**Background**

A consumer brand wants a micro ducted quadcopter with altitude hold for first-time pilots, who fly in living rooms and calm gardens and crash often. A contract toy manufacturer will build it.

**Goals**

- Hold height hands-off, and lift at least 1.5 times its own weight without the camera.
- Fly for 4.5 minutes without the camera, at an average battery power of 14 W.
- Obey the brand's 2.4 GHz transmitter at 40 m, within EN 300 328.
- Show a beginner which end is the front.
- Let the user change the battery and propellers by hand.
- Cost no more than US$9 at the factory, with battery, without transmitter.

**Constraints**

- Volume: 100,000 a year.
- Size: within 95 x 95 x 45 mm, ready to fly. Mass: at most 35 g without the camera.
- Supply: 3.7 V nominal, to suit the brand's single-cell charger. Its two-pin connector has 2.0 mm pitch and can be ordered with pins or sockets.
- A removed battery shows no live contacts.
- Optional camera: 3 g, 0.3 A, three-pin plug of 1.25 mm pitch.
- Optional canopy from the brand's range: it needs two pegs of 1.5 mm on one crosswise axis, 47 mm over their ends, and two vertical 1.5 mm holes 36.8 mm apart in the same crosswise plane, their tops level with the peg axis.
- Loads: a 25 N thumb push on any propeller hub, and 10 N wherever a plug is pushed home.
- Falls of 2 m onto a hard floor, at 0 to 40 °C. Walls and fingers must not meet the blades from the side.
- Tool money does not stretch to moulds with side actions. Final assembly is by hand, without glue or soldering.

## Design

Axes: x forward, y left, z up from the feet.

**1. What the rotors must lift**

I plan on 31.4 g, so hover takes 31.4 / 4 = 7.85 g of thrust from each rotor. Four motors at 3.0 g and a battery pack of 8.4 g use about 20 g of that. The frame, propellers and electronics share the remaining 11 g.

**2. Brushed motors, driven direct**

Brushless motors last longer, but each needs a three-phase bridge: 24 transistors in all, against four for brushed motors. The US$9 aim decides for brushed coreless motors, 7 x 16 mm with a 1 mm shaft.

Geared motors could turn larger, slower propellers. In a 95 mm square, touching ducts leave room for propellers of about 42 mm, which need less power. But opposite ducts would then be only 47.5 x 1.414 - 47.5 = 19.7 mm apart, too little for the electronics, and each rotor would need a gear pair. I take 31 mm propellers pressed straight on the shafts.

- At 18,000 rpm/V the motor gives 0.53 mN m per ampere.
- Hover needs an estimated 0.45 mN m. The motor gives 0.53 steadily at 1 A and 0.8 at 1.5 A.
- With 5.6 A shared by four, each gives 1.4 x 0.53 = 0.74 mN m. Thrust and torque both follow speed squared, so lift is 0.74 / 0.45 = 1.65 times the weight.

Two sintered bronze bushes in each motor carry the shaft. Diagonal pairs turn the same way, so speeding up one pair against the other gives yaw.

**3. A 46 mm rotor pitch, set by the middle**

Each duct is 36.6 mm over its lip. At 46 mm pitch, opposite ducts stand 65.1 - 36.6 = 28.5 mm apart. A board with slanting flanks fits between them with at least 0.4 mm to each lip. The aircraft measures 46 + 36.6 = 82.6 mm across. The 9.4 mm gap between neighbouring lips takes the canopy pegs.

The duct wall is 0.8 mm at the bottom, and a bead stiffens the rim. The blade tips run about 1 mm from the duct.

**4. One moulded frame that opens straight up and down**

Separate guards on a flat chassis would be simpler mouldings, but add joints that crashes loosen and hands must assemble. I mould ducts, motor pods, battery cradle and board seat as one polypropylene piece, in an impact copolymer for falls in the cold. With no side actions, every feature must open along the rotor axes:

- The pod windows run out through the foot, so steel from below can form the sleeve's lower edge.
- The battery rails start 5.6 mm from the centreline. The latch below them reaches only 5 mm, and the cradle floor ends ahead of them, so nothing hides them from the tool.
- Ribs fill the undercuts between the bridges and the lips.

Each pod hangs on one arm and two vanes, 120 degrees apart. The arm is an angle section, 2.4 mm wide and 2.5 mm high. The vanes are about 0.7 mm thick, with a knee 1.2 mm deep at the pod, where a knock on the duct bends them most.

**5. Motors held without glue**

The can drops in from above and stands on the pod's seat, 6 mm above the table. Two lands and two pads, 6.8 mm across, squeeze the 7 mm can. The estimated grip is 20 to 30 N when new.

A thumb on the hub pushes the shaft against the motor's end cap, and the seat and foot carry the load straight to the table. If the push lands 0.9 mm off centre, at the edge of the hub's flat top, the shaft sees 25 x 0.9 = 22.5 N mm. That is about 230 MPa in bending and 32 MPa in compression, which hardened steel, yielding above 1,000 MPa, takes.

**6. Propellers that come off by hand**

They are moulded in nylon 6, with four blades 0.7 mm thick at mid-chord. Three flats deep in the bore, 0.97 mm across, grip 1.4 mm of the shaft near its tip, and air escapes between them. Below them the bore opens to 1.06 mm and only guides the shaft. The shaft stops on the bore's floor and leaves 0.4 mm between hub and bearing nose. The two hands need two moulds. Each runs in green for the front and black for the rear, which shows the beginner the heading.

**7. The battery goes underneath, from the rear**

On top, it would cover the plugs and the camera socket. Below, a 300 mAh pouch cell, 33.5 x 17 x 7.5 mm with its protection board, lies between the pods, with its underside 12 mm above the table. Its front corners reach about 1 mm into the rotors' outflow, which I accept.

The energy is 3.7 x 0.3 = 1.11 Wh, so 14 W lasts 4.8 minutes. The cell gives 6 A. Unchecked, the motors would take about 2 A each, so the controller holds them to 5.6 A together. With 0.05 A for the board and 0.3 A for a camera, that makes 5.95 A.

The cradle is 17.6 mm wide, for pouches up to 17.4 mm. A sprung tongue presses the pouch up against the rails and catches behind it with a 0.9 mm barb. The barb's holding face slopes at 60 degrees, so a firm pull releases the cell. The cell carries the socket half of the connector, which hides its live contacts.

**8. A board held by one screw**

The board is 0.8 mm FR4. Its nose tucks 1 mm under a ledge, two 1.6 mm pins locate it, and one 1.4 x 4 mm screw holds the tail. Rests stand near the motor sockets. Of a 10 N push on a front plug, 6.7 mm ahead of the pins, the rest at 9.5 mm takes 10 x 6.7 / 9.5 = 7 N and the post the remainder.

The board carries the barometer, inertial sensor, radio and one transistor per motor. Motor plugs use the camera's 1.25 mm pitch. Red sockets mark clockwise motors and white ones anticlockwise.

**9. Leads and antenna clear of the blades**

The 0.7 mm motor leads climb beside the pod, run under the arm's flange behind a guide tab, and leave through a notch in the duct. The blades pass about 1 mm above the arm. Slack loops let each plug be drawn.

At 2.4 GHz a quarter wave is about 31 mm. Standing upright on the board, whose top is at 24.5 mm, it would reach 55 mm and break the 45 mm limit. It therefore leans back and is bent level.

**Making**

- Frame: injection moulded polypropylene, two-plate tool, parted round the lips.
- Propellers: injection moulded nylon 6, two tools.
- Board: four-layer FR4, with sockets, antenna and battery lead soldered on before final assembly.
- Antenna: copper wire, cut, bent and tinned, in bought silicone sleeving.
- Bought: motors with leads and plugs, cell with lead, battery plug with lead, sockets, screw.

**Assembly and service**

1. Feed each motor's plug through its pod and press the can home: clockwise at front left and rear right, anticlockwise at the other two.
2. Pass the battery plug down ahead of the tail deck, tilt the board's nose under the ledge, lower it onto the pins and drive the screw. Press the battery leads in between the screw's boss and the ribs beside it.
3. Lay the leads under the arms, plug them in and check directions at low power.
4. Press on the propellers, green in front, with each pod backed up.
5. Slide in the cell until the latch rises, then join the connector.

Brushes wear, so each motor unplugs and comes out upward once its propeller is off.

**Check against the brief**

- Size: met, 82.6 x 82.6 x about 38 mm within 95 x 95 x 45 mm; the lead loops set the height.
- Mass: met, 31.4 g of 35 g.
- Lift of 1.5 times weight: to be tested; estimated 1.65, and about 1.5 with the camera.
- 4.5 minutes at 14 W: to be tested. The 4.8 minutes uses the whole charge, so there is almost no reserve: 4.5 minutes needs 1.05 Wh of 1.11 Wh. If the cell gives less at 3.8 A, it and its cradle must grow. The camera shortens it.
- Height hold, 40 m reach, EN 300 328: to be tested.
- Front shown: met, by green propellers.
- Battery and propeller change by hand: to be tested. Estimated pulls are 5 to 7 N for the cell and 7 to 14 N for a propeller. Flats along the whole bore would grip 2.9 mm of shaft and need 14 to 27 N; a tight propeller could then draw out a motor that is gripped with only 20 N. The 1.4 mm flats need 1.4 / 2.9, or about half, which stays below 20 N while the motor's grip is new. Polypropylene creeps beside a warm motor, so the grip left with age must be worked out, and the lands tightened if it nears 14 N. The motor's peak torque needs only 0.8 / 0.5 = 1.6 N of grip at the shaft's surface. The short flats cost some hold in a crash and some steadiness against wobble, so both must be tested. A 7.2 mm pouch only just touches the tongue's pad.
- 3.7 V supply, charger connector, hidden contacts: met, at 2.0 mm pitch with sockets on the cell; the charger needs pins.
- Camera socket, canopy pegs and holes: met. Three pins at 1.25 mm; 1.5 mm pegs, 47 mm over their ends; 1.5 mm holes 36.8 mm apart, tops and peg axis both at 23.7 mm.
- 25 N on a hub, 10 N on a plug: to be tested, above all at the camera socket, which overhangs the front rests and needs its own if the board bends too far.
- 2 m falls at 0 to 40 °C: to be tested. Without a canopy, the antenna and lead loops are exposed, and must get a guard on the frame if they fail.
- Blades guarded from the side: met by the ducts, 19.5 to 27.5 mm above the table, with the blades at about 23 to 27 mm; they stay open above and below.
- No side actions, and no glue or soldering in final assembly: met.
- US$9: not costed; parts, moulding and assembly must be priced before release. Brushed motors, the one-piece frame and its plain two-plate mould serve it.
- 100,000 a year: not shown; cavities and cycle times for as many frames and 400,000 propellers have to be worked out.

The connectors are the weakest electrical point. The battery pair is rated 2 A and carries up to 3.8 A in hover and 5.95 A at full power with a camera; the motor plugs are rated 1 A and see up to 1.5 A. The charger and the small board led me to these sizes, but both overloads stay open. The brand must be asked for a battery and charger connector rated for 6 A, and the motor plugs and sockets must change to a type rated for 1.5 A; their heating must then be tested over full flights.

design.py (build123d, millimetres) builds the pieces and their assembly, and ends with product, the parts list, where each made piece names the folder of its shop programs. Its other words: bodies: what moves as one, the first standing still; joins: how the copies of a body hold; joints: a tree, each at 0 in the pose drawn; flexible: thin and springy; cables: drawn only; order: each copy with the way it comes from, and how far; show: about six seconds of the product at work; in_place: wound, tied or threaded where it sits; yearly: how many are made in a year; spec: the ratings, loads, sizes and flows of such a product; turn: leaves its place by turning; drives: what moves each axis; tools: tool points with their payload; balances: it walks, flies, swims or balances. Part 1 of 2:

FILE: design.py
"""Ducted quadcopter with altitude hold. +x is forward, +y is its left, the feet stand on z = 0."""
import functools
import math

from build123d import *


UP = (Align.CENTER, Align.CENTER, Align.MIN)
DOWN = (Align.CENTER, Align.CENTER, Align.MAX)
DRAFT = math.tan(math.radians(0.7))
SEAT_DRAFT = math.tan(math.radians(0.55))
SHUT_OFF = math.tan(math.radians(3))  # the lean of a mould's faces that shut steel on steel, and of the edges that they follow
WALL = 0.8

# Rotors: side in x, side in y, hand (1 anticlockwise from above), angle at which the first blade stands
ROTOR_OFFSET = 23
ROTORS = {"front left": (1, 1, -1, 75), "front right": (1, -1, 1, 63), "rear right": (-1, -1, -1, 83), "rear left": (-1, 1, 1, 36)}
ROTOR_PLACES = [(sx * ROTOR_OFFSET, sy * ROTOR_OFFSET) for sx, sy, _, _ in ROTORS.values()]

# Coreless motor 7 x 16, sold as a unit
MOTOR_D, MOTOR_L, MOTOR_TOP = 7, 16, 22
MOTOR_SEAT = MOTOR_TOP - MOTOR_L
CAN_WALL = 0.4
SHAFT_D, SHAFT_OUT = 1, 5
NOSE_D, NOSE_H = 2.5, 0.5
TUBE_END, BUSH_D, BUSH_L = 11.4, 1.8, 1.5
MAGNET_D, MAGNET_L = 4.9, 10.4
WINDING_D, WINDING_WALL, WINDING_L = 5.9, 0.35, 11.4
PLATE_TOP, PLATE_T, COMMUTATOR_D, COMMUTATOR_L = 11.8, 0.7, 1.7, 2.2
CAP_H, CAP_FLOOR, CAP_BOSS_D, CAP_BOSS_H = 3, 0.9, 3, 1.1
BRUSH_T, BRUSH_H = 0.12, 1

# Ducts
DUCT_BOTTOM, DUCT_TOP, THROAT_Z = 19.5, 27.5, 20.5
THROAT_R, DUCT_R, DUCT_FLARE = 16.25, 17.1, 0.5
LIP_R, LIP_H = 18.3, 1.1
LIP_Z = DUCT_TOP - LIP_H / 2

# Motor pods
POD_R, POD_BORE, SLEEVE_BOTTOM = 4.4, MOTOR_D + 0.06, 15
COLLAR_R, COLLAR_BOTTOM = 4.5, 18.6
PANEL_R, PANEL_W, PANEL_FLARE, PANEL_Z = 4.35, 3.6, 11, 18.4
GRIP_R, GRIP_W, PAD_W, PAD_LAND = MOTOR_D / 2 - 0.1, 4.1, 2, 2.5
LEG_W, FOOT_W, FOOT_T, FOOT_FLAT, SEAT_R = 5, 3.5, 1.6, 0.9, 2.9

# Arms and stator vanes of the front left duct; the other three are its mirror images
ARM_ANGLE, ARM_W, ARM_FLARE, ARM_FLARE_L = 210, 2.4, 0.6, 2.2
CLIP_FROM, CLIP_L, CLIP_OUT = 7, 2.6, 0.9
VANE_ANGLES, VANE_LEAN, VANE_SHIFT = (90, 330), 0.7, 0.9
KNEE_H, KNEE_R = 1.3, 12

# Flight board and its seat
BOARD_Z, BOARD_T = 23.7, 0.8
BOARD_TOP = BOARD_Z + BOARD_T
BOARD_HALF = [(16.3, 4.4), (6, 12.5), (-6, 12.5), (-17, 4), (-23, 4)]  # left half of the outline, nose to tail
BOARD_CORNER = 0.6
SCREW_X, SCREW_D, SCREW_L, SCREW_HEAD_D, SCREW_HEAD_H = -20.6, 1.4, 4, 2.7, 1
SCREW_HOLE, PILOT_D, BOSS_D = 1.6, 1.1, 3
PIN_Y, PIN_D, PIN_HOLE, POST_D, POST_H = 10.5, 1.6, 1.9, 2.8, 3.6
NOSE_WALL_X, NOSE_WEB_X = 17.2, 20.4
PIP_X, PIP_Y, PIP_D, PIP_H = 19.2, 3.4, 1.6, 0.4
CATCH_X, CATCH_W, CATCH_T, CATCH_Z = 15.3, 10, 0.9, BOARD_TOP + 0.2
REST_X, REST_L, REAR_REST_X, REAR_REST_Y = 9.5, 1.6, -9, 8
TAIL_WALL_X, TAIL_WALL_TOP, DECK_X = -24.4, 26, -18.8
BRIDGE_W = 16

# Side brackets, with the bosses and pegs that take a canopy
BRACKET_Y, BRACKET_R, BRACKET_BOTTOM, BRACKET_TOP = 18.4, 3.1, 21.8, 24.7
BRACKET_HOLE, PEG_D, PEG_END = 1.5, 1.5, 23.5

# Cell 751730, 3.7 V 300 mAh 20C, 16.6 to 17.4 wide and 7.2 to 7.7 thick
CELL_L, CELL_W, CELL_T, CELL_NOSE_X, CELL_TAPE_L = 33.5, 17, 7.5, 18.2, 3.5
CELL_EDGE, CELL_END_EDGE = 1.2, 0.6
CELL_VOLTS, CELL_AMPS = 3.7, 6
CELL_X, CELL_Z = CELL_NOSE_X - CELL_L, DUCT_BOTTOM - CELL_T
GUARD_W, GUARD_H, GUARD_T, GUARD_CHIP_H, TAPE_T, TAPE_LAP = 14.5, 4.5, 0.6, 0.9, 0.15, 5
TAB_W, TAB_T, TAB_Y, TAB_Z, TAB_LAP, TAB_SEAL = 3, 0.1, 5.5, 2.3, 2.8, 1.5

# Cradle: the cell slides in from the rear between two cheeks, under the ducts and two rails
CRADLE_PLAY = 0.3
CRADLE_Y, CRADLE_TOP, CRADLE_FLOOR_L, CRADLE_L = CELL_W / 2 + CRADLE_PLAY, 21.6, 11, 26
CHEEK_Z, CHEEK_R, CHEEK_RAKE, SPLAY = 17.2, 4, 0.3, 10
FLOOR_Z, FLOOR_T, CRADLE_WINDOW, CRADLE_WINDOW_X = CELL_Z - CRADLE_PLAY, 1.1, (3, 9), 1.5
RAIL_Y, RAIL_FROM, RAIL_TO, RAIL_LEAD = 5.6, -6.7, -14.2, 0.8
STOP_H, STOP_FIN_L = 2, 5.5
LATCH_X, LATCH_W, LATCH_TIP_W, LATCH_H, LATCH_PRESS, LATCH_PAD = CELL_X + CELL_TAPE_L, 10, 6, 0.9, 0.3, 1.5
LATCH_IN, LATCH_OUT = 25, 60

# Battery connector, PH pattern of 2.0 mm pitch: the cell's lead has the female housing, the aircraft's the pins
PH_PITCH, PH_W, PH_T, PH_L, PH_WALL, PH_DEPTH, PH_GRIP, PH_BOOT, PH_CRIMP = 2, 5.9, 4.5, 6, 0.6, 4.8, 2, 2.5, 3
PH_X, PH_Y, PH_Z = -33, 5.6, 12.4
CELL_LEAD_Y, CELL_LEAD_RUN = -2, 2.2
POWER_BEND, POWER_LOOP_X, POWER_KNEE_X, POWER_LOOP_Z = 3.9, -39.5, -31, 18
RELIEF_GAP, RELIEF_H = 1.2, 1.8
POWER_LEAD_D, POWER_PAD_X, POWER_PAD_Y, POWER_HOLE = 1.3, -16.6, 2.3, 1.15

# Motor currents: the limit for one, and for the four together
MOTOR_AMPS, ALL_MOTORS_AMPS = 1.5, 5.6

# Upright sockets, PicoBlade pattern of 1.25 mm pitch
PICO_PITCH, PICO_END, PICO_W, PICO_H, PICO_WALL, PICO_FLOOR = 1.25, 1.5, 3.2, 4.2, 0.45, 1
PICO_PIN, PICO_PIN_Y, PICO_TAIL, PICO_HOLE = 0.32, -0.45, 2.3, 0.5
PLUG_HEAD, PLUG_MOUTH = 1.6, 0.6
SOCKET_X, SOCKET_Y, CAMERA_X = 6.7, 9, 12.5
MOTOR_SOCKETS = {name: (sx * SOCKET_X, sy * SOCKET_Y, math.degrees(math.atan2(sy, sx)) + 90) for name, (sx, sy, _, _) in ROTORS.items()}
CAMERA_SOCKET = (CAMERA_X, 0, 90)

# Motor leads: out of the end cap's boss, up beside the pod, in under the arm, up past the board's edge
LEAD_D, LEAD_BEND, LEAD_LANE = 0.7, 2.3, 0.75
LEAD_OUT_Z, LEAD_CLIMB_R, LEAD_ARM_Z, LEAD_RISE_R = MOTOR_SEAT - 0.55, 5.1, 20.75, 19.2
RED, BLUE, WHITE, BLACK = "#d0303c plastic", "#2470b8 plastic", "#f2f2ee plastic", "#161616 plastic"
# motor, pin (0 is plus), colour, lane under the arm, points of the slack loop above the board
LEADS = [
    ("front left", 0, RED, 0, [(10.1, 8.6, 27.6), (13.5, 5.6, 30.0), (16.1, 3.7, 32.5), (17.8, 5.2, 34.6), (15.7, 8.0, 35.3), (9.7, 7.8, 33.9)]),
    ("front left", 1, BLUE, 1, [(9.2, 9.7, 28.1), (12.3, 6.1, 30.3), (15.2, 5.0, 32.3), (16.5, 6.9, 34.3), (14.1, 9.6, 34.6), (8.4, 9.0, 33.5)]),
    ("front right", 0, WHITE, 1, [(7.1, -12.9, 25.4), (9.5, -9.6, 26.7), (12.1, -9.2, 30.3), (12.9, -9.2, 33.4), (11.1, -9.8, 35.6), (7.7, -10.6, 34.6)]),
    ("front right", 1, BLACK, 0, [(6.5, -13.0, 24.4), (7.4, -11.3, 26.4), (11.5, -8.7, 30.5), (11.9, -9.4, 33.9), (9.5, -10.2, 34.9), (7.4, -9.6, 33.5)]),
    ("rear right", 0, RED, 1, [(-5.6, -15.7, 27.3), (-7.8, -13.0, 30.2), (-10.1, -5.6, 27.7), (-5.1, -3.4, 27.1), (-1.7, -4.7, 32.3), (-4.1, -7.7, 34.6)]),
    ("rear right", 1, BLUE, 0, [(-6.6, -13.5, 25.0), (-6.8, -13.1, 28.3), (-6.9, -13.1, 30.5), (-6.8, -13.6, 35.5), (-4.7, -11.1, 37.3), (-4.6, -8.9, 34.7)]),
    ("rear left", 0, WHITE, 0, [(-7.6, 12.0, 27.2), (-9.7, 9.9, 27.9), (-10.3, 6.5, 27.1), (-10.8, 3.8, 28.7), (-8.8, 2.0, 33.0), (-6.0, 6.2, 34.3)]),
    ("rear left", 1, BLACK, 1, [(-7.3, 12.6, 27.6), (-9.3, 10.4, 28.8), (-10.0, 7.6, 28.2), (-10.2, 4.2, 29.5), (-8.6, 3.1, 33.3), (-6.9, 6.1, 34.3)]),
]

# Quarter-wave antenna
ANTENNA_D, ANTENNA_HOLE, SLEEVE_D, ANTENNA_BENDS = 0.6, 0.8, 1.3, (2, 8)
ANTENNA_X, ANTENNA_Y = 9.2, 4.4
ANTENNA_PATH = [(0, 0, -1.8), (0, 0, 1.1), (-13.2, 1.3, 11.3), (-27.8, -3, 10.9)]  # from its hole in the board's top face
ANTENNA_BARE, ANTENNA_TIP, SLEEVE_BORE = 1.8, 1.2, 0.5  # the soft sleeve is stretched on and covers the wire's cut end

# Propeller, from the underside of its hub
PROP_D, BLADES, PROP_Z = 31, 4, MOTOR_TOP + NOSE_H + 0.4
HUB_D, HUB_H, HUB_RIM, STEM_D, STEM_H, HUB_FLAT = 7, 6.9, 4.6, 5.2, 1.5, 1.8
DIMPLE_D, DIMPLE_H = 1.5, 0.12
PROP_BORE, PROP_BORE_L, PROP_MOUTH, PROP_LEAD = SHAFT_D + 0.2, MOTOR_TOP + SHAFT_OUT - PROP_Z, 1.7, 1
PROP_GRIP, PROP_RIBS = SHAFT_D - 0.03, 3
PROP_GUIDE, PROP_GUIDE_TOP = SHAFT_D + 0.06, 2.45
BLADE_T, BLADE_EDGE = 0.7, 0.5
# station along the blade, leading edge (across, height), trailing edge (across, height), camber
BLADE_ROWS = [(1.4, (0.8, 3.7), (-1.0, 0.7), 0.3), (2.6, (1.9, 3.8), (-1.6, 0.6), 0.5), (4.2, (3.2, 3.8), (-2.0, 0.5), 0.7), (6.4, (3.7, 3.6), (-2.1, 0.5), 0.8),
              (9.4, (3.4, 3.2), (-2.1, 0.5), 0.7), (12.5, (2.7, 2.6), (-2.2, 0.7), 0.5), (15.6, (1.7, 2.1), (-2.2, 0.9), 0.3)]


# ---------------------------------------------------------------- frame

def pod_room():
    """Half section of the room in a pod: the motor's bore and seat, and under them the hollow of the foot."""
    mouth_r = POD_BORE / 2 + MOTOR_L * SEAT_DRAFT
    with BuildSketch(Plane.XZ) as room:
        with BuildLine():
            Polyline((SEAT_R, MOTOR_SEAT), (POD_BORE / 2, MOTOR_SEAT), (mouth_r, MOTOR_TOP - 0.3), (mouth_r + 0.1, MOTOR_TOP), (0, MOTOR_TOP), (0, FOOT_T))
            Spline((0, FOOT_T), (SEAT_R, MOTOR_SEAT), tangents=((1, 0.1), (0.03, 1)), tangent_scalars=(0.9, 1.3))
        make_face()
    return room.sketch


def pod_panel():
    """The tapered patch on the sleeve's outer side, seen along x."""
    with BuildSketch(Plane.YZ) as panel:
        with Locations((0, PANEL_Z)):
            Trapezoid(PANEL_W + 2 * POD_R * math.tan(math.radians(PANEL_FLARE)), POD_R, 90 - PANEL_FLARE, rotation=180, align=(Align.CENTER, Align.MAX))
    return panel.sketch


def pod_windows():
    """The two windows between the legs, seen along y."""
    with BuildSketch(Plane.XZ) as windows:
        Polygon((FOOT_W / 2 - 1.3, -0.5), (MOTOR_D, -0.5), (MOTOR_D, SLEEVE_BOTTOM), (LEG_W / 2, SLEEVE_BOTTOM), (FOOT_W / 2, 0.8), align=None)
        fillet(windows.vertices().sort_by_distance((FOOT_W / 2, 0.8))[0], 1.5)
        mirror(about=Plane.YZ)
    return windows.sketch


def pod():
    """A sleeve that grips the motor, on two legs that meet in the foot. The windows face along x."""
    knee_r, panel, windows = POD_R - (COLLAR_BOTTOM - MOTOR_SEAT) * DRAFT, pod_panel(), pod_windows()
    with BuildPart() as part:
        with BuildSketch(Plane.XZ):
            with BuildLine():
                Polyline((knee_r, MOTOR_SEAT), (POD_R, COLLAR_BOTTOM), (COLLAR_R - 0.03, COLLAR_BOTTOM), (COLLAR_R, THROAT_Z), (COLLAR_R - 0.05, MOTOR_TOP), (0, MOTOR_TOP), (0, 0), (FOOT_FLAT, 0))
                Spline((FOOT_FLAT, 0), (knee_r, MOTOR_SEAT), tangents=((1, 0.35), (DRAFT, 1)), tangent_scalars=(0.7, 1.2))
            make_face()
        revolve(axis=Axis.Z)
        revolve(pod_room(), axis=Axis.Z, mode=Mode.SUBTRACT)
        # over each window the bore is a tight land, which holds the can by friction and takes any length of motor
        with BuildPart():
            with BuildSketch(Plane.XZ):
                Polygon((GRIP_R, SLEEVE_BOTTOM), (POD_R - 0.2, SLEEVE_BOTTOM), (POD_R - 0.2, MOTOR_TOP), (MOTOR_D / 2 + 0.3, MOTOR_TOP),
                        (GRIP_R + (MOTOR_TOP - SLEEVE_BOTTOM - PAD_LAND) * SEAT_DRAFT, MOTOR_TOP - 0.8), (GRIP_R, SLEEVE_BOTTOM + PAD_LAND), align=None)
            revolve(axis=Axis.Z)
            with BuildSketch(Plane.YZ):
                with Locations((0, SLEEVE_BOTTOM)):
                    Trapezoid(GRIP_W, MOTOR_L, 89, align=(Align.CENTER, Align.MIN))
            extrude(amount=POD_R, both=True, mode=Mode.INTERSECT)
        # two pads on the legs grip its lower end
        with BuildSketch(Plane.YZ):
            Polygon((GRIP_R, MOTOR_SEAT), (POD_R - 0.6, MOTOR_SEAT), (POD_R - 0.6, MOTOR_SEAT + PAD_LAND + 1.5), (GRIP_R, MOTOR_SEAT + PAD_LAND), align=None)
            mirror(about=Plane.YZ)
        extrude(amount=PAD_W / 2, both=True)
        # a shallow panel lies in the collar above the outer window
        with BuildPart(mode=Mode.SUBTRACT):
            extrude(panel, amount=MOTOR_D)
            with Locations((0, 0, PANEL_Z)):
                Cone(PANEL_R, PANEL_R - MOTOR_L * SEAT_DRAFT, MOTOR_L, align=UP, mode=Mode.SUBTRACT)
        extrude(windows, amount=MOTOR_D, both=True, mode=Mode.SUBTRACT)
    return part.part


def vane_section():
    """Corners (across, z) of a stator vane: bottom edge first, then the top edge, which leans over."""
    return [(VANE_SHIFT - WALL / 2, THROAT_Z), (VANE_SHIFT + WALL / 2, THROAT_Z), (VANE_SHIFT + WALL / 2 - VANE_LEAN, MOTOR_TOP), (VANE_SHIFT - WALL / 2 - VANE_LEAN, MOTOR_TOP)]


def spoke_plane(angle, radius=0):
    """Square to the spoke at that angle: x runs anticlockwise, y up, z outward."""
    out = Vector(1, 0, 0).rotate(Axis.Z, angle)
    return Plane(out * radius, x_dir=out.rotate(Axis.Z, 90), z_dir=out)


def duct():
    """The front left duct about its rotor axis, with pod, arm and vanes."""
    motor_pod = pod()
    spoke_from, spoke_to = POD_BORE / 2 + 0.4, THROAT_R + 0.4
    with BuildPart() as part:
        # ring with a rounded inlet lip
        with BuildSketch(Plane.XZ) as ring:
            mouth, crown, chin, neck = (THROAT_R + DUCT_FLARE, DUCT_TOP), (LIP_R, DUCT_TOP), (LIP_R, DUCT_TOP - LIP_H), (DUCT_R + DUCT_FLARE, DUCT_TOP - LIP_H - 0.3)
            Polygon((THROAT_R + 0.05, DUCT_BOTTOM), (DUCT_R, DUCT_BOTTOM), neck, chin, crown, mouth, (THROAT_R, THROAT_Z), align=None)
            for corner, radius in ((mouth, 1), (crown, 0.5), (chin, 0.5), (neck, 0.4)):
                fillet(ring.vertices().sort_by_distance(corner)[0], radius)
        revolve(axis=Axis.Z)
        add(motor_pod, rotation=(0, 0, 45))
        for angle in VANE_ANGLES:
            with BuildSketch(spoke_plane(angle, spoke_from)):
                Polygon(*vane_section(), align=None)
            extrude(amount=spoke_to - spoke_from)
            # a knee at the pod, where a knock on the duct bends it most
            with BuildSketch(Plane.XZ.rotated((0, 0, angle)).offset(-VANE_SHIFT)):
                Polygon((spoke_from, THROAT_Z), (spoke_from, THROAT_Z - KNEE_H), (KNEE_R, THROAT_Z), align=None)
            extrude(amount=WALL / 2, both=True)
        # the arm is an angle section; the motor's leads lie in it, behind a guide tab
        with BuildSketch(spoke_plane(ARM_ANGLE, spoke_from)):
            with Locations((0, MOTOR_TOP - WALL / 2)):
                Rectangle(ARM_W, WALL)
            with Locations(((ARM_W - WALL) / 2, DUCT_BOTTOM)):
                Rectangle(WALL, MOTOR_TOP - DUCT_BOTTOM, align=(Align.CENTER, Align.MIN))
        extrude(amount=spoke_to - spoke_from)
        # it widens where it meets the duct
        with BuildSketch(Plane.XY.offset(MOTOR_TOP).rotated((0, 0, ARM_ANGLE))):
            edge = [(THROAT_R - ARM_FLARE_L, ARM_W / 2), (spoke_to - 0.2, ARM_W / 2 + ARM_FLARE)]
            Polygon(*edge, *[(x, -y) for x, y in edge[::-1]], align=None)
        extrude(amount=WALL, dir=(0, 0, -1))
        with BuildSketch(spoke_plane(ARM_ANGLE, CLIP_FROM)):
            with Locations((-ARM_W / 2, MOTOR_TOP)):
                Rectangle(CLIP_OUT, MOTOR_TOP - DUCT_BOTTOM, align=(Align.MAX, Align.MAX))
        extrude(amount=CLIP_L)
        # notch through which the leads leave the duct
        with BuildSketch(spoke_plane(ARM_ANGLE, THROAT_R - 1)):
            with Locations((ARM_W / 2 - WALL, MOTOR_TOP - WALL)):
                Rectangle(ARM_W - WALL, 3, align=(Align.MAX, Align.MAX))
        extrude(amount=3, mode=Mode.SUBTRACT)
    return part.part


def cradle_inside(z):
    return CRADLE_Y + (z - FLOOR_Z) * DRAFT


def splay_plane():
    """Square to the left cheek's splayed rear end, where that begins: x runs inward from its inner face, y up, z rearward."""
    along = spoke_plane(180 - SPLAY)
    return Plane((-CRADLE_FLOOR_L / 2, CRADLE_Y, 0), x_dir=along.x_dir, z_dir=along.z_dir)


def drafted(a, b, bottom):
    """Corners of a rib from a to b that narrows from the lip down to its bottom."""
    lean = (LIP_Z - bottom) * DRAFT
    return [(a + lean, bottom), (b - lean, bottom), (b, LIP_Z), (a, LIP_Z)]


def lip_ribs():
    # ribs up the ducts' walls fill the undercut between each bridge and the lip above it
    with BuildPart() as part:
        with BuildSketch(Plane.XZ):
            Polygon(*drafted(NOSE_WALL_X - 0.05, NOSE_WEB_X + 0.2, DUCT_BOTTOM), align=None)
            Polygon(*drafted(TAIL_WALL_X - 0.1, DECK_X + 0.1, BOARD_Z - WALL), align=None)
        extrude(amount=BRIDGE_W / 2, both=True)
        with BuildSketch(Plane.YZ):
            Polygon(*drafted(BRACKET_Y - WALL / 2 - 0.1, BRACKET_Y + WALL / 2 + 0.1, BRACKET_BOTTOM), align=None)
        extrude(amount=BRIDGE_W / 2, both=True)
        with BuildSketch(Plane.YZ):
            Polygon(*drafted(CRADLE_Y - 0.05, CRADLE_Y + WALL + 0.25, DUCT_BOTTOM), align=None)
        extrude(amount=CRADLE_L / 2 + 3)
        with BuildSketch(splay_plane()):
            Polygon(*drafted(-WALL - 0.25, 0.25, DUCT_BOTTOM), align=None)
        extrude(amount=CRADLE_FLOOR_L)
        mirror(about=Plane.XZ)
        with BuildPart(mode=Mode.INTERSECT):
            with Locations(*[(x, y, DUCT_BOTTOM) for x, y in ROTOR_PLACES]):
                Cone(LIP_R + 0.05 + (LIP_Z - DUCT_BOTTOM) * SHUT_OFF, LIP_R + 0.05, LIP_Z - DUCT_BOTTOM, align=UP)
    return part.part


def cradle_section(wall=0.0, floor=0.0):
    """The cradle's section: its inside, or with wall and floor its outside."""
    with BuildSketch(Plane.YZ) as section:
        side = [(cradle_inside(z) + wall, z) for z in (FLOOR_Z - floor, CRADLE_TOP)]
        Polygon(*side, *[(-y, z) for y, z in side[::-1]], align=None)
        fillet(section.vertices().group_by(Axis.Y)[0], 0.6 + wall)
    return section.sketch


def splay(outside):
    """The wedges by which the cradle widens to the rear: its outside, or its inside, which is narrowest at the rails."""
    face = [(CRADLE_Y - cradle_inside(z) - WALL, z) for z in (FLOOR_Z, CRADLE_TOP)] if outside else [
        (0, FLOOR_Z), ((DUCT_BOTTOM - FLOOR_Z) * DRAFT, DUCT_BOTTOM), (0, CRADLE_TOP)]
    depth = RAIL_Y if outside else RAIL_Y + 1
    with BuildPart() as part:
        with BuildSketch(splay_plane()):
            Polygon(*face, (depth, CRADLE_TOP), (depth, FLOOR_Z), align=None)
        extrude(amount=CRADLE_FLOOR_L + 1)
        with Locations((-CRADLE_FLOOR_L / 2, 0)):
            Box(CRADLE_L, 2 * CELL_W, CRADLE_TOP, align=(Align.MAX, Align.CENTER, Align.MIN), mode=Mode.INTERSECT)
        mirror(about=Plane.XZ)
    return part.part


def rails():
    """They roof the cell's tail, flush with the ducts' undersides, and hold it down on the latch."""
    top, land, clear = DUCT_BOTTOM + WALL, DUCT_BOTTOM + WALL / 2, LIP_R + 0.5
    cheek = CRADLE_Y - cradle_inside(CRADLE_TOP) - WALL + 0.1
    rotor = (*ROTOR_PLACES[3], 0)
    with BuildPart() as part:
        with BuildSketch(Plane.XZ.offset(-RAIL_Y)):
            Polygon((RAIL_FROM, DUCT_BOTTOM), (RAIL_FROM, top), (RAIL_TO, top), (RAIL_TO, land), (RAIL_TO + RAIL_LEAD, DUCT_BOTTOM), align=None)
        extrude(amount=CELL_W / 2, dir=(0, 1, 0))
        # each keeps clear of the lip above it, with a lead-in for the cell's nose
        with BuildSketch(Plane(rotor, x_dir=(0, 1, 0), z_dir=(1, 0, 0))):
            Polygon((0, DUCT_BOTTOM), (clear + RAIL_LEAD, DUCT_BOTTOM), (clear, land), (clear, top), (0, top), align=None)
        revolve(axis=Axis(rotor, (0, 0, 1)), mode=Mode.SUBTRACT)
        # a rest on it takes the push on the rear plug
        with BuildSketch(Plane.XY.offset(BOARD_Z)):
            with Locations((REAR_REST_X, REAR_REST_Y)):
                Rectangle(WALL, CELL_W / 4, align=(Align.CENTER, Align.MIN))
        extrude(amount=top - BOARD_Z, taper=-1)
        # both end in the cheek
        with BuildSketch(splay_plane().offset(-1)):
            with Locations((cheek, 0)):
                Rectangle(CELL_W, BOARD_Z, align=Align.MIN)
        extrude(amount=CELL_W, mode=Mode.INTERSECT)
        mirror(about=Plane.XZ)
    return part.part


def latch_line():
    """The top of the latch from its root to its tip, as moulded: a pad that presses the pouch against the rails, then the barb and its lead-in."""
    pad, tip = CELL_Z + LATCH_PRESS, FLOOR_Z - CRADLE_PLAY
    crest_x, crest = LATCH_X - LATCH_H / math.tan(math.radians(LATCH_OUT)), pad + LATCH_H
    return [(-CRADLE_FLOOR_L / 2, FLOOR_Z), (LATCH_X + LATCH_PAD, pad), (LATCH_X, pad), (crest_x, crest), (crest_x - WALL / 2, crest),
            (crest_x - WALL / 2 - (crest - tip) / math.tan(math.radians(LATCH_IN)), tip)]


def latch():
    """A tapered, springy tongue behind the floor."""
    root, pad, foot, _, shoulder, tip = top = latch_line()
    with BuildPart() as part:
        with BuildSketch(Plane.XZ):
            Polygon(*top, (tip[0], tip[1] - WALL), (shoulder[0] - 0.3, shoulder[1] - FLOOR_T - 0.3), *[(x, z - FLOOR_T) for x, z in (foot, pad, root)], align=None)
        extrude(amount=LATCH_W / 2, both=True)
        with BuildSketch() as plan:
            Polygon((root[0], LATCH_W / 2), (tip[0], LATCH_TIP_W / 2), (tip[0], -LATCH_TIP_W / 2), (root[0], -LATCH_W / 2), align=None)
            fillet(plan.vertices().group_by(Axis.X)[0], 1)
        extrude(amount=DUCT_BOTTOM, mode=Mode.INTERSECT)
    return part.part


def post_rib():
    """It runs down the left cheek from the post that carries the board."""
    foot, root = FLOOR_Z + 1, BOARD_Z - POST_H
    with BuildPart() as part:
        for z, outer in ((foot, cradle_inside(foot) + WALL + 0.3), (root, PIN_Y + POST_D / 2 - 0.2)):
            with BuildSketch(Plane.XY.offset(z)):
                with Locations((0, outer)):
                    Rectangle(WALL + 2 * (z - foot) * DRAFT, outer - CRADLE_Y - WALL / 2, align=(Align.CENTER, Align.MAX))
        loft(ruled=True)
    return part.part


def cradle():
    """Two cheeks, splayed at the rear to lead the cell in, and a floor of two straps."""
    floor = FLOOR_Z - FLOOR_T
    splay_outside, splay_inside, roof, tongue, rib = splay(outside=True), splay(outside=False), rails(), latch(), post_rib()
    with BuildPart() as part:
        extrude(cradle_section(WALL, FLOOR_T), amount=CRADLE_L, both=True)
        add(splay_outside)
        extrude(cradle_section(), amount=CRADLE_L, both=True, mode=Mode.SUBTRACT)
        add(splay_inside, mode=Mode.SUBTRACT)
        with BuildSketch(Plane.XZ) as outline:
            end, far, waist = CRADLE_FLOOR_L / 2, CRADLE_L / 2 + 2, (-CRADLE_FLOOR_L / 2 - CHEEK_RAKE, CHEEK_Z)
            Polygon((-end, floor), (end, floor), (end, FLOOR_Z), (CRADLE_L / 2, DUCT_BOTTOM), (far, DUCT_BOTTOM), (far, LIP_Z),
                    (-far, LIP_Z), (-far, CHEEK_Z), waist, (-end, FLOOR_Z), align=None)
            fillet(outline.vertices().sort_by_distance(waist)[0], CHEEK_R)
        extrude(amount=CELL_W, both=True, mode=Mode.INTERSECT)
        with BuildSketch(Plane.XY.offset(floor)):
            with Locations((CRADLE_WINDOW_X, 0)):
                RectangleRounded(*CRADLE_WINDOW, 1)
        extrude(amount=FLOOR_T, mode=Mode.SUBTRACT)
        add([roof, tongue, rib, rib.mirror(Plane.XZ)])
        # rests under the board's nose take the push on its plugs
        with Locations(*[(REST_X, side * (cradle_inside(CRADLE_TOP) + WALL / 2), CRADLE_TOP) for side in (1, -1)]):
            Box(REST_L, WALL, BOARD_Z - CRADLE_TOP, align=UP)
        # pins locate the board
        with Locations((0, PIN_Y, BOARD_Z), (0, -PIN_Y, BOARD_Z)):
            Cone(POST_D / 2 - POST_H * DRAFT, POST_D / 2, POST_H, align=DOWN)
            Cylinder(PIN_D / 2, BOARD_T, align=UP)
        chamfer(part.edges().group_by(Axis.Z)[-1], 0.3)
    return part.part


def bracket():
    """The left side bracket: a wall from duct to duct that bows round a boss, and a peg."""
    with BuildPart() as part:
        with BuildSketch(Plane.XY.offset(BRACKET_BOTTOM)):
            with Locations((0, BRACKET_Y)):
                Circle(BRACKET_R)
            with Locations((0, BRACKET_Y - WALL / 2)):
                Rectangle(BRIDGE_W, BRACKET_R + WALL, align=(Align.CENTER, Align.MIN), mode=Mode.INTERSECT)
            with Locations((0, BRACKET_Y)):
                Rectangle(BRIDGE_W, WALL)
                Circle(BRACKET_R - WALL, mode=Mode.SUBTRACT)
        extrude(amount=BRACKET_TOP - BRACKET_BOTTOM)
        with BuildSketch(Plane.XY.offset(BRACKET_BOTTOM)):
            with Locations((0, BRACKET_Y)):
                Circle(BRACKET_R - WALL)
                Circle(BRACKET_HOLE / 2, mode=Mode.SUBTRACT)
        extrude(amount=BOARD_Z - BRACKET_BOTTOM)
        chamfer(part.edges().filter_by(GeomType.CIRCLE).filter_by(lambda e: abs(e.radius - BRACKET_HOLE / 2) < 0.01).sort_by(Axis.Z)[-1], 0.3)
        with BuildSketch(Plane.XZ.offset(-PEG_END)):
            with Locations((0, BOARD_Z)):
                Circle(PEG_D / 2)
        extrude(amount=PEG_END - BRACKET_Y - BRACKET_R + WALL / 2)
        fillet(part.faces().sort_by(Axis.Y)[-1].edges(), 0.45)
    return part.part


def cell_stop():
    # a wall across the cell's nose, braced by a fin under each front duct
    tip = DUCT_BOTTOM - STOP_H
    with BuildPart() as part:
        with BuildSketch(Plane.XZ):
            Polygon((CELL_NOSE_X, DUCT_BOTTOM), (CELL_NOSE_X, tip), (CELL_NOSE_X + WALL, tip), (CELL_NOSE_X + STOP_FIN_L, DUCT_BOTTOM), align=None)
        extrude(amount=BRIDGE_W / 2, both=True)
        with BuildPart(mode=Mode.INTERSECT):
            with Locations(*ROTOR_PLACES[:2]):
                Cylinder(DUCT_R - 0.02, DUCT_BOTTOM, align=UP)
            with Locations((CELL_NOSE_X, 0)):
                Box(WALL + 0.2, BRIDGE_W, DUCT_BOTTOM, align=(Align.MIN, Align.CENTER, Align.MIN))
            with Locations(*ROTOR_PLACES[:2]):
                Cylinder(THROAT_R + 0.07, DUCT_BOTTOM, align=UP, mode=Mode.SUBTRACT)
    return part.part


def bridges():
    """All that joins the four ducts."""
    ribs, tray, side = lip_ribs(), cradle(), bracket()
    catch_top = CATCH_Z + CATCH_T
    nose_lean, tail_lean = (catch_top - DUCT_BOTTOM) * DRAFT, (TAIL_WALL_TOP - BOARD_Z) * DRAFT
    with BuildPart() as part:
        # nose: a low web and a wall; tail: the board's deck and a wall
        with BuildSketch(Plane.XZ):
            Polygon((NOSE_WALL_X + nose_lean, DUCT_BOTTOM), (NOSE_WEB_X, DUCT_BOTTOM), (NOSE_WEB_X, THROAT_Z), (NOSE_WALL_X + WALL + nose_lean, THROAT_Z),
                    (NOSE_WALL_X + WALL, catch_top), (NOSE_WALL_X, catch_top), align=None)
            Polygon((TAIL_WALL_X + tail_lean, BOARD_Z - WALL), (DECK_X, BOARD_Z - WALL), (DECK_X, BOARD_Z), (TAIL_WALL_X + WALL + tail_lean, BOARD_Z),
                    (TAIL_WALL_X + WALL, TAIL_WALL_TOP), (TAIL_WALL_X, TAIL_WALL_TOP), align=None)
        extrude(amount=BRIDGE_W / 2, both=True)
        # two round pips on the web, where ejector pins bear
        with Locations((PIP_X, PIP_Y, THROAT_Z), (PIP_X, -PIP_Y, THROAT_Z)):
            Cone(PIP_D / 2, PIP_D / 2 - 0.1, PIP_H, align=UP)
        # ledge under which the board's nose is tucked
        with BuildSketch(Plane.XY.offset(CATCH_Z)) as ledge:
            with Locations((CATCH_X, 0)):
                Rectangle(NOSE_WALL_X + WALL / 2 - CATCH_X, CATCH_W, align=(Align.MIN, Align.CENTER))
            fillet(ledge.vertices().group_by(Axis.X)[0], 0.5)
        extrude(amount=CATCH_T)
        # ribs nip the battery's leads against the screw's boss and relieve their solder joints
        with Locations(*[(SCREW_X, side * (BOSS_D / 2 + RELIEF_GAP + WALL / 2), BOARD_Z - WALL) for side in (1, -1)]):
            Box(BOSS_D, WALL, RELIEF_H, align=DOWN)
        with Locations((SCREW_X, 0, DUCT_BOTTOM)):
            Cone(BOSS_D / 2 - 0.05, BOSS_D / 2, BOARD_Z - DUCT_BOTTOM, align=UP)
        with Locations((SCREW_X, 0, BOARD_Z)):
            CounterSinkHole(PILOT_D / 2, SCREW_D / 2, counter_sink_angle=60)
        add([ribs, tray, side, side.mirror(Plane.XZ)])
        with Locations(*ROTOR_PLACES):
            Cylinder(DUCT_R - 0.1, DUCT_TOP, align=UP, mode=Mode.SUBTRACT)
    return part.part


@functools.cache
def make_frame():
    corner, middle = duct(), [bridges(), cell_stop()]
    with BuildPart() as frame:
        with Locations(ROTOR_PLACES[0]):
            add(corner)
        mirror(about=Plane.XZ)
        mirror(about=Plane.YZ)
        add(middle)
    return frame.part


# ---------------------------------------------------------------- propellers

def camber_line(row, lift=0.0, edge_lift=0.0, beyond=0.0):
    """Leading edge, middle and trailing edge of a blade section, raised, and drawn on past its edges."""
    _, lead, trail, camber = row
    lead, trail = Vector(lead), Vector(trail)
    slope = (lead.Y - trail.Y) / (lead.X - trail.X)
    bend = 4 * camber / (lead.X - trail.X)
    steep = math.hypot(1, slope)
    return [lead + Vector(beyond, beyond * (slope - bend) + edge_lift * math.hypot(1, slope - bend)), (lead + trail) / 2 + Vector(0, camber + lift * steep),
            trail + Vector(-beyond, -beyond * (slope + bend) + edge_lift * math.hypot(1, slope + bend))]


def blade():
    """One twisted, cambered blade along +x, for an anticlockwise rotor."""
    with BuildPart() as part:
        for row in BLADE_ROWS:
            back, face = camber_line(row, BLADE_T / 2, BLADE_EDGE / 2), camber_line(row, -BLADE_T / 2, -BLADE_EDGE / 2)
            with BuildSketch(Plane.YZ.offset(row[0])):
                with BuildLine():
                    Spline(*back)
                    Line(back[-1], face[-1])
                    Spline(*face[::-1])
                    Line(face[0], back[0])
                make_face()
        loft()
        Cylinder(PROP_D / 2, HUB_H * 2, mode=Mode.INTERSECT)
    return part.part


def above_blade(beyond, lean=0.0):
    """The room above a blade's camber surface, a little wider than the blade; with lean its sides open upward."""
    with BuildPart() as part:
        for row in BLADE_ROWS:
            lead, _, trail = line = camber_line(row, beyond=beyond)
            with BuildSketch(Plane.YZ.offset(row[0])):
                with BuildLine():
                    Spline(*line)
                    Polyline(trail, (trail.X - (HUB_H - trail.Y) * lean, HUB_H), (lead.X + (HUB_H - lead.Y) * lean, HUB_H), lead)
                make_face()
        loft()
    return part.part


@functools.cache
def make_propeller_ccw():
    one_blade, root = blade(), above_blade(0.05)
    with BuildPart() as propeller:
        # domed hub, with a dimple where the sprue is clipped off
        with BuildSketch(Plane.XZ):
            with BuildLine():
                Polyline((HUB_FLAT / 2, HUB_H), (DIMPLE_D / 2, HUB_H), (DIMPLE_D / 2 - DIMPLE_H, HUB_H - DIMPLE_H), (0, HUB_H - DIMPLE_H), (0, 0),
                         (HUB_D / 2 + HUB_RIM * DRAFT, 0), (HUB_D / 2, HUB_RIM))
                Spline((HUB_D / 2, HUB_RIM), (HUB_FLAT / 2, HUB_H), tangents=((-0.05, 1), (-1, 0.15)))
            make_face()
        revolve(axis=Axis.Z)
        # it narrows to a stem under the dome, but stays full above each blade's root
        with BuildPart(mode=Mode.SUBTRACT):
            with BuildSketch(Plane.XZ):
                Polygon((STEM_D / 2 - 0.1, -1), (HUB_D, -1), (HUB_D, HUB_RIM - 0.3), (HUB_D / 2 + 0.1, HUB_RIM - 0.3), (STEM_D / 2, STEM_H), align=None)
            revolve(axis=Axis.Z)
            with PolarLocations(0, BLADES):
                add(root, mode=Mode.SUBTRACT)
        with PolarLocations(0, BLADES):
            add(one_blade)
        # blind seat for the 1 mm shaft, which stops on its floor: a lead-in, a round guide, and three short flats that grip while the air leaves between them
        with BuildSketch():
            Circle(PROP_BORE / 2)
            RegularPolygon(PROP_GRIP / 2, PROP_RIBS, major_radius=False, mode=Mode.INTERSECT)
        extrude(amount=PROP_BORE_L, mode=Mode.SUBTRACT)
        with BuildSketch(Plane.XZ):
            Polygon((0, 0), (PROP_MOUTH / 2, 0), (PROP_GUIDE / 2, PROP_LEAD), (PROP_GUIDE / 2, PROP_GUIDE_TOP),
                    (PROP_GRIP / 2 - 0.05, PROP_GUIDE_TOP + 0.3), (0, PROP_GUIDE_TOP + 0.3), align=None)
        revolve(axis=Axis.Z, mode=Mode.SUBTRACT)
    return propeller.part


@functools.cache
def make_propeller_cw():
    other_hand = make_propeller_ccw()
    with BuildPart() as propeller:
        add(other_hand)
        mirror(about=Plane.XZ, mode=Mode.REPLACE)
    return propeller.part


# ---------------------------------------------------------------- flight board and what is soldered to it

def board_outline():
    return BOARD_HALF + [(x, -y) for x, y in BOARD_HALF[::-1]]


def pin_row(ways):
    return [((k - (ways - 1) / 2) * PICO_PITCH, PICO_PIN_Y) for k in range(ways)]


def on_board(place, z=BOARD_TOP):
    x, y, angle = place
    return Location((x, y, z), (0, 0, angle))


def make_flight_board():
    with BuildPart() as board:
        with BuildSketch() as outline:
            Polygon(*board_outline(), align=None)
            fillet(outline.vertices(), BOARD_CORNER)
            for places, d in (([(SCREW_X, 0)], SCREW_HOLE), ([(0, PIN_Y), (0, -PIN_Y)], PIN_HOLE), ([(ANTENNA_X, ANTENNA_Y)], ANTENNA_HOLE),
                              ([(POWER_PAD_X, POWER_PAD_Y), (POWER_PAD_X, -POWER_PAD_Y)], POWER_HOLE)):
                with Locations(*places):
                    Circle(d / 2, mode=Mode.SUBTRACT)
            for place, ways in [*((p, 2) for p in MOTOR_SOCKETS.values()), (CAMERA_SOCKET, 3)]:
                with Locations(on_board(place, 0)), Locations(*pin_row(ways)):
                    Circle(PICO_HOLE / 2, mode=Mode.SUBTRACT)
        extrude(amount=BOARD_T)
    return board.part


def pico_length(ways):
    return (ways - 1) * PICO_PITCH + 2 * PICO_END


def pico_socket(ways):
    length = pico_length(ways)
    with BuildPart() as socket:
        Box(length, PICO_W, PICO_H, align=UP)
        with Locations((0, 0, PICO_FLOOR)):
            Box(length - 2 * PICO_WALL, PICO_W - 2 * PICO_WALL, PICO_H, align=UP, mode=Mode.SUBTRACT)
        chamfer(socket.faces().sort_by(Axis.Z)[-1].inner_wires()[0].edges(), 0.15)
        with Locations((0, PICO_W / 2, PICO_H - 1.6)):
            Box(length - 2.6, 2 * PICO_WALL, 0.7, mode=Mode.SUBTRACT)  # window for the plug's catch
        with Locations(*[(x, y, -PICO_TAIL) for x, y in pin_row(ways)]):
            Box(PICO_PIN, PICO_PIN, PICO_TAIL + PICO_H - 0.8, align=UP)
    return socket.part


def make_motor_socket():
    return pico_socket(2)


def make_camera_socket():
    return pico_socket(3)


def make_motor_plug():
    """Drawn as it sits in its socket, about the socket's origin."""
    length = pico_length(2)
    with BuildPart() as plug:
        with Locations((0, 0, PICO_H)):
            Box(length - 2 * PICO_WALL + 0.02, PICO_W - 2 * PICO_WALL + 0.02, PICO_H - PICO_FLOOR - 0.1, align=DOWN)
            Box(length, PICO_W - 0.3, PLUG_HEAD, align=UP)
        chamfer(plug.edges().group_by(Axis.Z)[0], 0.2)
        for x, y in pin_row(2):
            with Locations((x, y, PICO_FLOOR)):
                Box(PICO_PIN, PICO_PIN, PICO_H - PICO_FLOOR - 0.6, align=UP, mode=Mode.SUBTRACT)
            with Locations((x, 0, PICO_H + PLUG_HEAD)):
                Box(0.95, 1.5, PLUG_MOUTH, align=DOWN, mode=Mode.SUBTRACT)  # mouth of a crimp contact
            with Locations((x, PICO_W / 2 - 0.15, PICO_H)):
                Box(0.7, 0.5, 0.8, align=UP, mode=Mode.SUBTRACT)  # recess of its lance
    return plug.part


def antenna_line(start=0.0, short=0.0):
    foot, knee, bend, tip = map(Vector, ANTENNA_PATH)
    with BuildLine() as line:
        FilletPolyline(foot + Vector(0, 0, start), knee, bend, tip - (tip - bend).normalized() * short, radius=ANTENNA_BENDS)
    return line.wire()


def make_antenna_wire():
    path = antenna_line(short=ANTENNA_TIP)
    with BuildPart() as wire:
        with BuildSketch(Plane.XY.offset(ANTENNA_PATH[0][2])):
            Circle(ANTENNA_D / 2)
        sweep(path=path)
    return wire.part


def make_antenna_sleeve():
    path = antenna_line(ANTENNA_BARE)
    with BuildPart() as sleeve:
        with BuildSketch(Plane.XY.offset(ANTENNA_PATH[0][2] + ANTENNA_BARE)):
            Circle(SLEEVE_D / 2)
            Circle(SLEEVE_BORE / 2, mode=Mode.SUBTRACT)
        sweep(path=path)
    return sleeve.part


def make_board_screw():
    with BuildPart() as screw:
        Cylinder(SCREW_HEAD_D / 2, SCREW_HEAD_H, align=UP)
        fillet(screw.edges().group_by(Axis.Z)[-1], 0.6)
        Cylinder(SCREW_D / 2, SCREW_L, align=DOWN)
        chamfer(screw.edges().group_by(Axis.Z)[0], 0.4)
        with Locations((0, 0, SCREW_HEAD_H)):
            Box(1.4, 0.35, 0.6, align=DOWN, mode=Mode.SUBTRACT)
            Box(0.35, 1.4, 0.6, align=DOWN, mode=Mode.SUBTRACT)
    return screw.part


# ---------------------------------------------------------------- motor, about the middle of its front face

def ring(outside, inside, top, length):
    with BuildPart() as part:
        with BuildSketch(Plane.XY.offset(top)):
            Circle(outside / 2)
            Circle(inside / 2, mode=Mode.SUBTRACT)
        extrude(amount=-length)
    return part.part


def make_motor_can():
    with BuildPart() as can:
        Cylinder(MOTOR_D / 2, MOTOR_L, align=DOWN)
        fillet(can.edges().group_by(Axis.Z)[-1], 0.4)
        chamfer(can.edges().group_by(Axis.Z)[0], 0.1)
        with Locations((0, 0, -CAN_WALL)):
            Cylinder(MOTOR_D / 2 - CAN_WALL, MOTOR_L, align=DOWN, mode=Mode.SUBTRACT)
        Hole(NOSE_D / 2)
    return can.part


def make_motor_bearing_tube():
    return ring(NOSE_D, BUSH_D, NOSE_H, NOSE_H + TUBE_END)


def make_motor_bush():
    return ring(BUSH_D, SHAFT_D + 0.04, 0, BUSH_L)


def make_motor_magnet():
    return ring(MAGNET_D, NOSE_D, MAGNET_L - TUBE_END, MAGNET_L)


def make_motor_end_cap():
    with BuildPart() as cap:
        with Locations((0, 0, -MOTOR_L)):
            Cylinder(MOTOR_D / 2 - CAN_WALL, CAP_H, align=UP)
            Cylinder(CAP_BOSS_D / 2, CAP_BOSS_H, align=DOWN)  # potted over the leads' ends
        fillet(cap.edges().group_by(Axis.Z)[0], 0.2)
        with Locations((0, 0, CAP_FLOOR - MOTOR_L)):
            Cylinder(MOTOR_D / 2 - CAN_WALL - 0.6, CAP_H, align=UP, mode=Mode.SUBTRACT)
            with PolarLocations(2.2, 2, 30):
                Box(1, 1, CAP_H - CAP_FLOOR, rotation=(0, 0, -30), align=UP)  # posts for the brushes
    return cap.part


def make_motor_brush():
    with BuildPart() as brush:
        with Locations((2.2 * math.cos(math.radians(30)) - 0.5, COMMUTATOR_D / 2, -PLATE_TOP - PLATE_T - COMMUTATOR_L + 0.3)):
            Box(2.4, BRUSH_T, BRUSH_H, align=(Align.MAX, Align.MIN, Align.MIN))
    return brush.part


def make_motor_shaft():
    with BuildPart() as shaft:
        with Locations((0, 0, SHAFT_OUT)):
            Cylinder(SHAFT_D / 2, SHAFT_OUT + MOTOR_L - CAP_FLOOR - 0.05, align=DOWN)
        chamfer(shaft.edges().filter_by(GeomType.CIRCLE), 0.1)
    return shaft.part


def make_motor_commutator():
    with BuildPart() as commutator:
        with Locations((0, 0, -PLATE_TOP)):
            Cylinder(WINDING_D / 2 - WINDING_WALL, PLATE_T, align=DOWN)
            Cylinder(COMMUTATOR_D / 2, PLATE_T + COMMUTATOR_L, align=DOWN)
        with Locations((0, 0, -TUBE_END - 0.05)):
            Cylinder(BUSH_D / 2, PLATE_TOP - TUBE_END, align=DOWN)  # thrust collar
        Cylinder(SHAFT_D / 2, MOTOR_L, align=DOWN, mode=Mode.SUBTRACT)
    return commutator.part


def make_motor_winding():
    return ring(WINDING_D, WINDING_D - 2 * WINDING_WALL, WINDING_L - PLATE_TOP - PLATE_T, WINDING_L)


# ---------------------------------------------------------------- cell, about the middle of its rear end's lower edge

def pouch(inset, length):
    """The pouch's shape from its rear end on, smaller all round by inset."""
    with BuildPart() as part:
        with BuildSketch(Plane.YZ.offset(CELL_TAPE_L + inset)):
            with Locations((0, CELL_T / 2)):
                RectangleRounded(CELL_W - 2 * inset, CELL_T - 2 * inset, CELL_EDGE - inset)
        extrude(amount=length - inset)
        fillet(part.faces().sort_by(Axis.X)[0].edges(), CELL_END_EDGE - inset)
    return part.part


def guard_section(x, more=0.0):
    """The protection board's outline at x, larger all round by more."""
    with BuildSketch(Plane.YZ.offset(x)) as section:
        with Locations((0, CELL_T / 2)):
            RectangleRounded(GUARD_W + 2 * more, GUARD_H + 2 * more, 0.9 + more)
    return section.sketch


def make_cell():
    """Its sizes hold over the tape, which beds into its rear end."""
    whole, bedded = pouch(0, CELL_L - CELL_TAPE_L), pouch(TAPE_T, TAPE_LAP)
    with BuildPart() as cell:
        add(whole)
        fillet(cell.faces().sort_by(Axis.X)[-1].edges(), CELL_END_EDGE)
        split(bisect_by=Plane.YZ.offset(CELL_TAPE_L + TAPE_LAP))
        add(bedded)
        with Locations((CELL_TAPE_L, TAB_Y, TAB_Z), (CELL_TAPE_L, -TAB_Y, TAB_Z)):
            Box(2 * TAB_SEAL, TAB_W, TAB_T, mode=Mode.SUBTRACT)
    return cell.part


def make_cell_tab():
    """A strip from the pouch's seal, folded up against the protection board."""
    land = TAPE_T + GUARD_T
    with BuildPart() as tab:
        with BuildSketch(Plane.XZ):
            with BuildLine():
                FilletPolyline((CELL_TAPE_L + TAB_SEAL, TAB_Z), (land + TAB_T / 2, TAB_Z), (land + TAB_T / 2, TAB_Z + TAB_LAP), radius=0.5)
            trace(line_width=TAB_T)
        extrude(amount=TAB_W / 2, both=True)
    return tab.part


def make_protection_board():
    """A controller in SOT-23-6 between two dual MOSFETs in DFN 2 x 3, in parallel: 10 milliohms in all. It opens on a short, at 15 A."""
    with BuildPart() as board:
        extrude(guard_section(TAPE_T), amount=GUARD_T)
        with BuildSketch(Plane.YZ.offset(TAPE_T + GUARD_T)):
            with Locations((0, CELL_T / 2)):
                Rectangle(1.6, 2.9)
                with GridLocations(5.2, 0, 2, 1):
                    Rectangle(2, 3)
        extrude(amount=GUARD_CHIP_H)
    return board.part

def make_cell_pad():
    """Foam between the tabs, which keeps the protection board off the pouch."""
    with BuildPart() as pad:
        with BuildSketch(Plane.YZ.offset(TAPE_T + GUARD_T + GUARD_CHIP_H)):
            with Locations((0, CELL_T / 2)):
                Rectangle(2 * TAB_Y - TAB_W - 0.6, GUARD_H)
        extrude(amount=CELL_TAPE_L - GUARD_T - GUARD_CHIP_H)
    return pad.part


def make_cell_tape():
    """Wrapped over the protection board and on over the pouch, to which it takes a pull on the leads."""
    outside, inside = pouch(0, TAPE_LAP), pouch(TAPE_T, TAPE_LAP)
    with BuildPart() as tape:
        add(outside)
        extrude(guard_section(0, TAPE_T), amount=CELL_TAPE_L)
        add(inside, mode=Mode.SUBTRACT)
        extrude(guard_section(TAPE_T), amount=CELL_TAPE_L, mode=Mode.SUBTRACT)
        with BuildSketch(Plane.YZ):
            with Locations((CELL_LEAD_Y, CELL_T / 2)):
                SlotCenterToCenter(PH_PITCH, POWER_LEAD_D + 0.1)
        extrude(amount=TAPE_T, mode=Mode.SUBTRACT)
    return tape.part


def make_cell_lead():
    """From the protection board to its crimp in the socket, with a bend to spare."""
    mouth = Vector(PH_X + PH_L + PH_GRIP - CELL_X, PH_Y, PH_Z - CELL_Z)
    start, run = Vector(TAPE_T, CELL_LEAD_Y, CELL_T / 2), Vector(CELL_LEAD_RUN, 0, 0)
    with BuildPart() as lead:
        with BuildLine() as path:
            FilletPolyline(start, start - run - (2 * TAPE_T, 0, 0), mouth + run, mouth - (PH_CRIMP, 0, 0), radius=POWER_BEND)
        with BuildSketch(Plane(start, z_dir=(-1, 0, 0))):
            Circle(POWER_LEAD_D / 2)
        sweep(path=path.wire())
    return lead.part


def make_battery_plug():
    """The shrouded pins, with a boot over their soldered leads. Its mouth faces +z; the cell's socket is drawn about the same origin."""
    with BuildPart() as plug:
        Box(PH_T, PH_W, PH_L, align=UP)
        with Locations((0, 0, PH_L)):
            Box(PH_T - 2 * PH_WALL, PH_W - 2 * PH_WALL, PH_DEPTH, align=DOWN, mode=Mode.SUBTRACT)
        chamfer(plug.faces().sort_by(Axis.Z)[-1].inner_wires()[0].edges(), 0.3)
        with Locations((PH_T / 2, 0, PH_L)):
            Box(2 * PH_WALL, 1.6, PH_DEPTH - 1, align=DOWN, mode=Mode.SUBTRACT)  # keyway
        with Locations((0, 0, PH_L - PH_DEPTH)), GridLocations(0, PH_PITCH, 1, 2):
            Box(0.5, 0.5, 3.4, align=UP)
        with BuildSketch():
            SlotCenterToCenter(PH_PITCH, POWER_LEAD_D + 1, rotation=90)
        extrude(amount=-PH_BOOT)
    return plug.part


def make_cell_socket():
    """The crimp housing, which hides the cell's live contacts."""
    with BuildPart() as socket:
        with Locations((0, 0, PH_L)):
            Box(PH_T - 2 * PH_WALL + 0.02, PH_W - 2 * PH_WALL + 0.02, PH_DEPTH - 0.1, align=DOWN)
            chamfer(socket.edges().group_by(Axis.Z)[0], 0.3)
            Box(PH_T, PH_W - 0.1, PH_GRIP, align=UP)
        with Locations((PH_T / 2 - PH_WALL, 0, PH_L)):
            Box(2 * PH_WALL, 1.4, PH_DEPTH - 1.3, align=DOWN)  # key
        with Locations((0, 0, PH_L - PH_DEPTH)), GridLocations(0, PH_PITCH, 1, 2):
            Box(0.5, 0.5, 3.6, align=UP, mode=Mode.SUBTRACT)
        with Locations((0, 0, PH_L + PH_GRIP)), GridLocations(0, PH_PITCH, 1, 2):
            Box(1.8, 1.5, 0.6, align=DOWN, mode=Mode.SUBTRACT)
            Cylinder(POWER_LEAD_D / 2, PH_CRIMP, align=DOWN, mode=Mode.SUBTRACT)
    return socket.part


# ---------------------------------------------------------------- assembly

MOTORS, REVERSE_MOTORS = ([Pos(sx * ROTOR_OFFSET, sy * ROTOR_OFFSET, MOTOR_TOP) for sx, sy, hand, _ in ROTORS.values() if hand == way] for way in (-1, 1))
PROPELLERS = {name: Location((sx * ROTOR_OFFSET, sy * ROTOR_OFFSET, PROP_Z), (0, 0, angle)) for name, (sx, sy, _, angle) in ROTORS.items()}
SOCKETS = {name: on_board(place) for name, place in MOTOR_SOCKETS.items()}
ANTENNA = Pos(ANTENNA_X, ANTENNA_Y, BOARD_TOP)
BATTERY = Pos(CELL_X, 0, CELL_Z)
CONNECTOR = Location((PH_X, PH_Y, PH_Z), (0, 90, 0))

if __name__ == "__main__":
    clockwise, anticlockwise = make_propeller_cw(), make_propeller_ccw()
    socket, plug, lead = make_motor_socket(), make_motor_plug(), make_cell_lead()
    can, tube, bush, magnet, cap, brush = make_motor_can(), make_motor_bearing_tube(), make_motor_bush(), make_motor_magnet(), make_motor_end_cap(), make_motor_brush()
    shaft, commutator, winding = make_motor_shaft(), make_motor_commutator(), make_motor_winding()
    assembly = Compound(children=[
        Location() * make_frame(),  # Frame-1
        PROPELLERS["front left"] * clockwise,  # Green propeller CW-1
        PROPELLERS["front right"] * anticlockwise,  # Green propeller CCW-1
        PROPELLERS["rear right"] * clockwise,  # Black propeller CW-1
        PROPELLERS["rear left"] * anticlockwise,  # Black propeller CCW-1
        *[place * can for place in MOTORS],  # Motor can
        *[place * tube for place in MOTORS],  # Motor bearing tube
        *[place * Pos(0, 0, z) * bush for place in MOTORS for z in (NOSE_H, BUSH_L - TUBE_END)],  # Motor bush
        *[place * magnet for place in MOTORS],  # Motor magnet
        *[place * cap for place in MOTORS],  # Motor end cap
        *[place * Rot(0, 0, turn) * brush for place in MOTORS for turn in (0, 180)],  # Motor brush
        *[place * shaft for place in MOTORS],  # Motor shaft
        *[place * commutator for place in MOTORS],  # Motor commutator
        *[place * winding for place in MOTORS],  # Motor winding
        *[place * can for place in REVERSE_MOTORS],  # Reverse motor can
        *[place * tube for place in REVERSE_MOTORS],  # Reverse motor bearing tube
        *[place * Pos(0, 0, z) * bush for place in REVERSE_MOTORS for z in (NOSE_H, BUSH_L - TUBE_END)],  # Reverse motor bush
        *[place * magnet for place in REVERSE_MOTORS],  # Reverse motor magnet
        *[place * cap for place in REVERSE_MOTORS],  # Reverse motor end cap
        *[place * Rot(0, 0, turn) * brush for place in REVERSE_MOTORS for turn in (0, 180)],  # Reverse motor brush
        *[place * shaft for place in REVERSE_MOTORS],  # Reverse motor shaft
        *[place * commutator for place in REVERSE_MOTORS],  # Reverse motor commutator
        *[place * winding for place in REVERSE_MOTORS],  # Reverse motor winding
        Pos(0, 0, BOARD_Z) * make_flight_board(),  # Flight board-1
        Pos(SCREW_X, 0, BOARD_TOP) * make_board_screw(),  # Board screw-1
        *[SOCKETS[name] * socket for name in ("front left", "rear right")],  # Red socket
        *[SOCKETS[name] * socket for name in ("front right", "rear left")],  # White socket
        *[SOCKETS[name] * plug for name in ("front left", "rear right")],  # Red plug
        *[SOCKETS[name] * plug for name in ("front right", "rear left")],  # White plug
        on_board(CAMERA_SOCKET) * make_camera_socket(),  # Camera socket-1
        ANTENNA * make_antenna_wire(),  # Antenna wire-1
        ANTENNA * make_antenna_sleeve(),  # Antenna sleeve-1
        BATTERY * make_cell(),  # Cell-1
        *[BATTERY * Pos(0, y) * make_cell_tab() for y in (-TAB_Y, TAB_Y)],  # Cell tab
        BATTERY * make_protection_board(),  # Protection board-1
        BATTERY * make_cell_pad(),  # Cell pad-1
        BATTERY * make_cell_tape(),  # Cell tape-1
        BATTERY * Pos(0, -PH_PITCH / 2) * lead,  # Red cell lead-1
        BATTERY * Pos(0, PH_PITCH / 2) * lead,  # Black cell lead-1
        CONNECTOR * make_cell_socket(),  # Cell socket-1
        CONNECTOR * make_battery_plug(),  # Battery plug-1
    ])

MOTOR = f"coreless motor 7 x 16, shaft 1, {CELL_VOLTS} V {MOTOR_AMPS} A, 18000 rpm/V, "
MOTOR_KINDS = {"Motor": MOTOR + "clockwise, red (plus) and blue leads", "Reverse motor": MOTOR + "anticlockwise, white (plus) and black leads"}
# part: material, finish, grams
MOTOR_PARTS = {"can": ("steel, nickel plated", "nickel", 1.1), "bearing tube": ("brass", "brass", 0.22), "bush": ("sintered bronze", "bronze", 0.02),
               "magnet": ("neodymium magnet", "steel", 1.05), "end cap": ("PBT", "black plastic", 0.07), "brush": ("phosphor bronze, silver faced", "bronze", 0.003),
               "shaft": ("hardened stainless steel", "steel", 0.12), "commutator": ("silver alloy on PBT", "white plastic", 0.04), "winding": ("enamelled copper", "copper", 0.38)}
MOTOR_COPIES = [("Motor", 1), ("Reverse motor", 1), ("Motor", 2), ("Reverse motor", 2)]  # in the order of ROTORS
CAN_NAMES, SHAFT_NAMES = ([f"{kind} {part}-{n}" for kind, n in MOTOR_COPIES] for part in ("can", "shaft"))
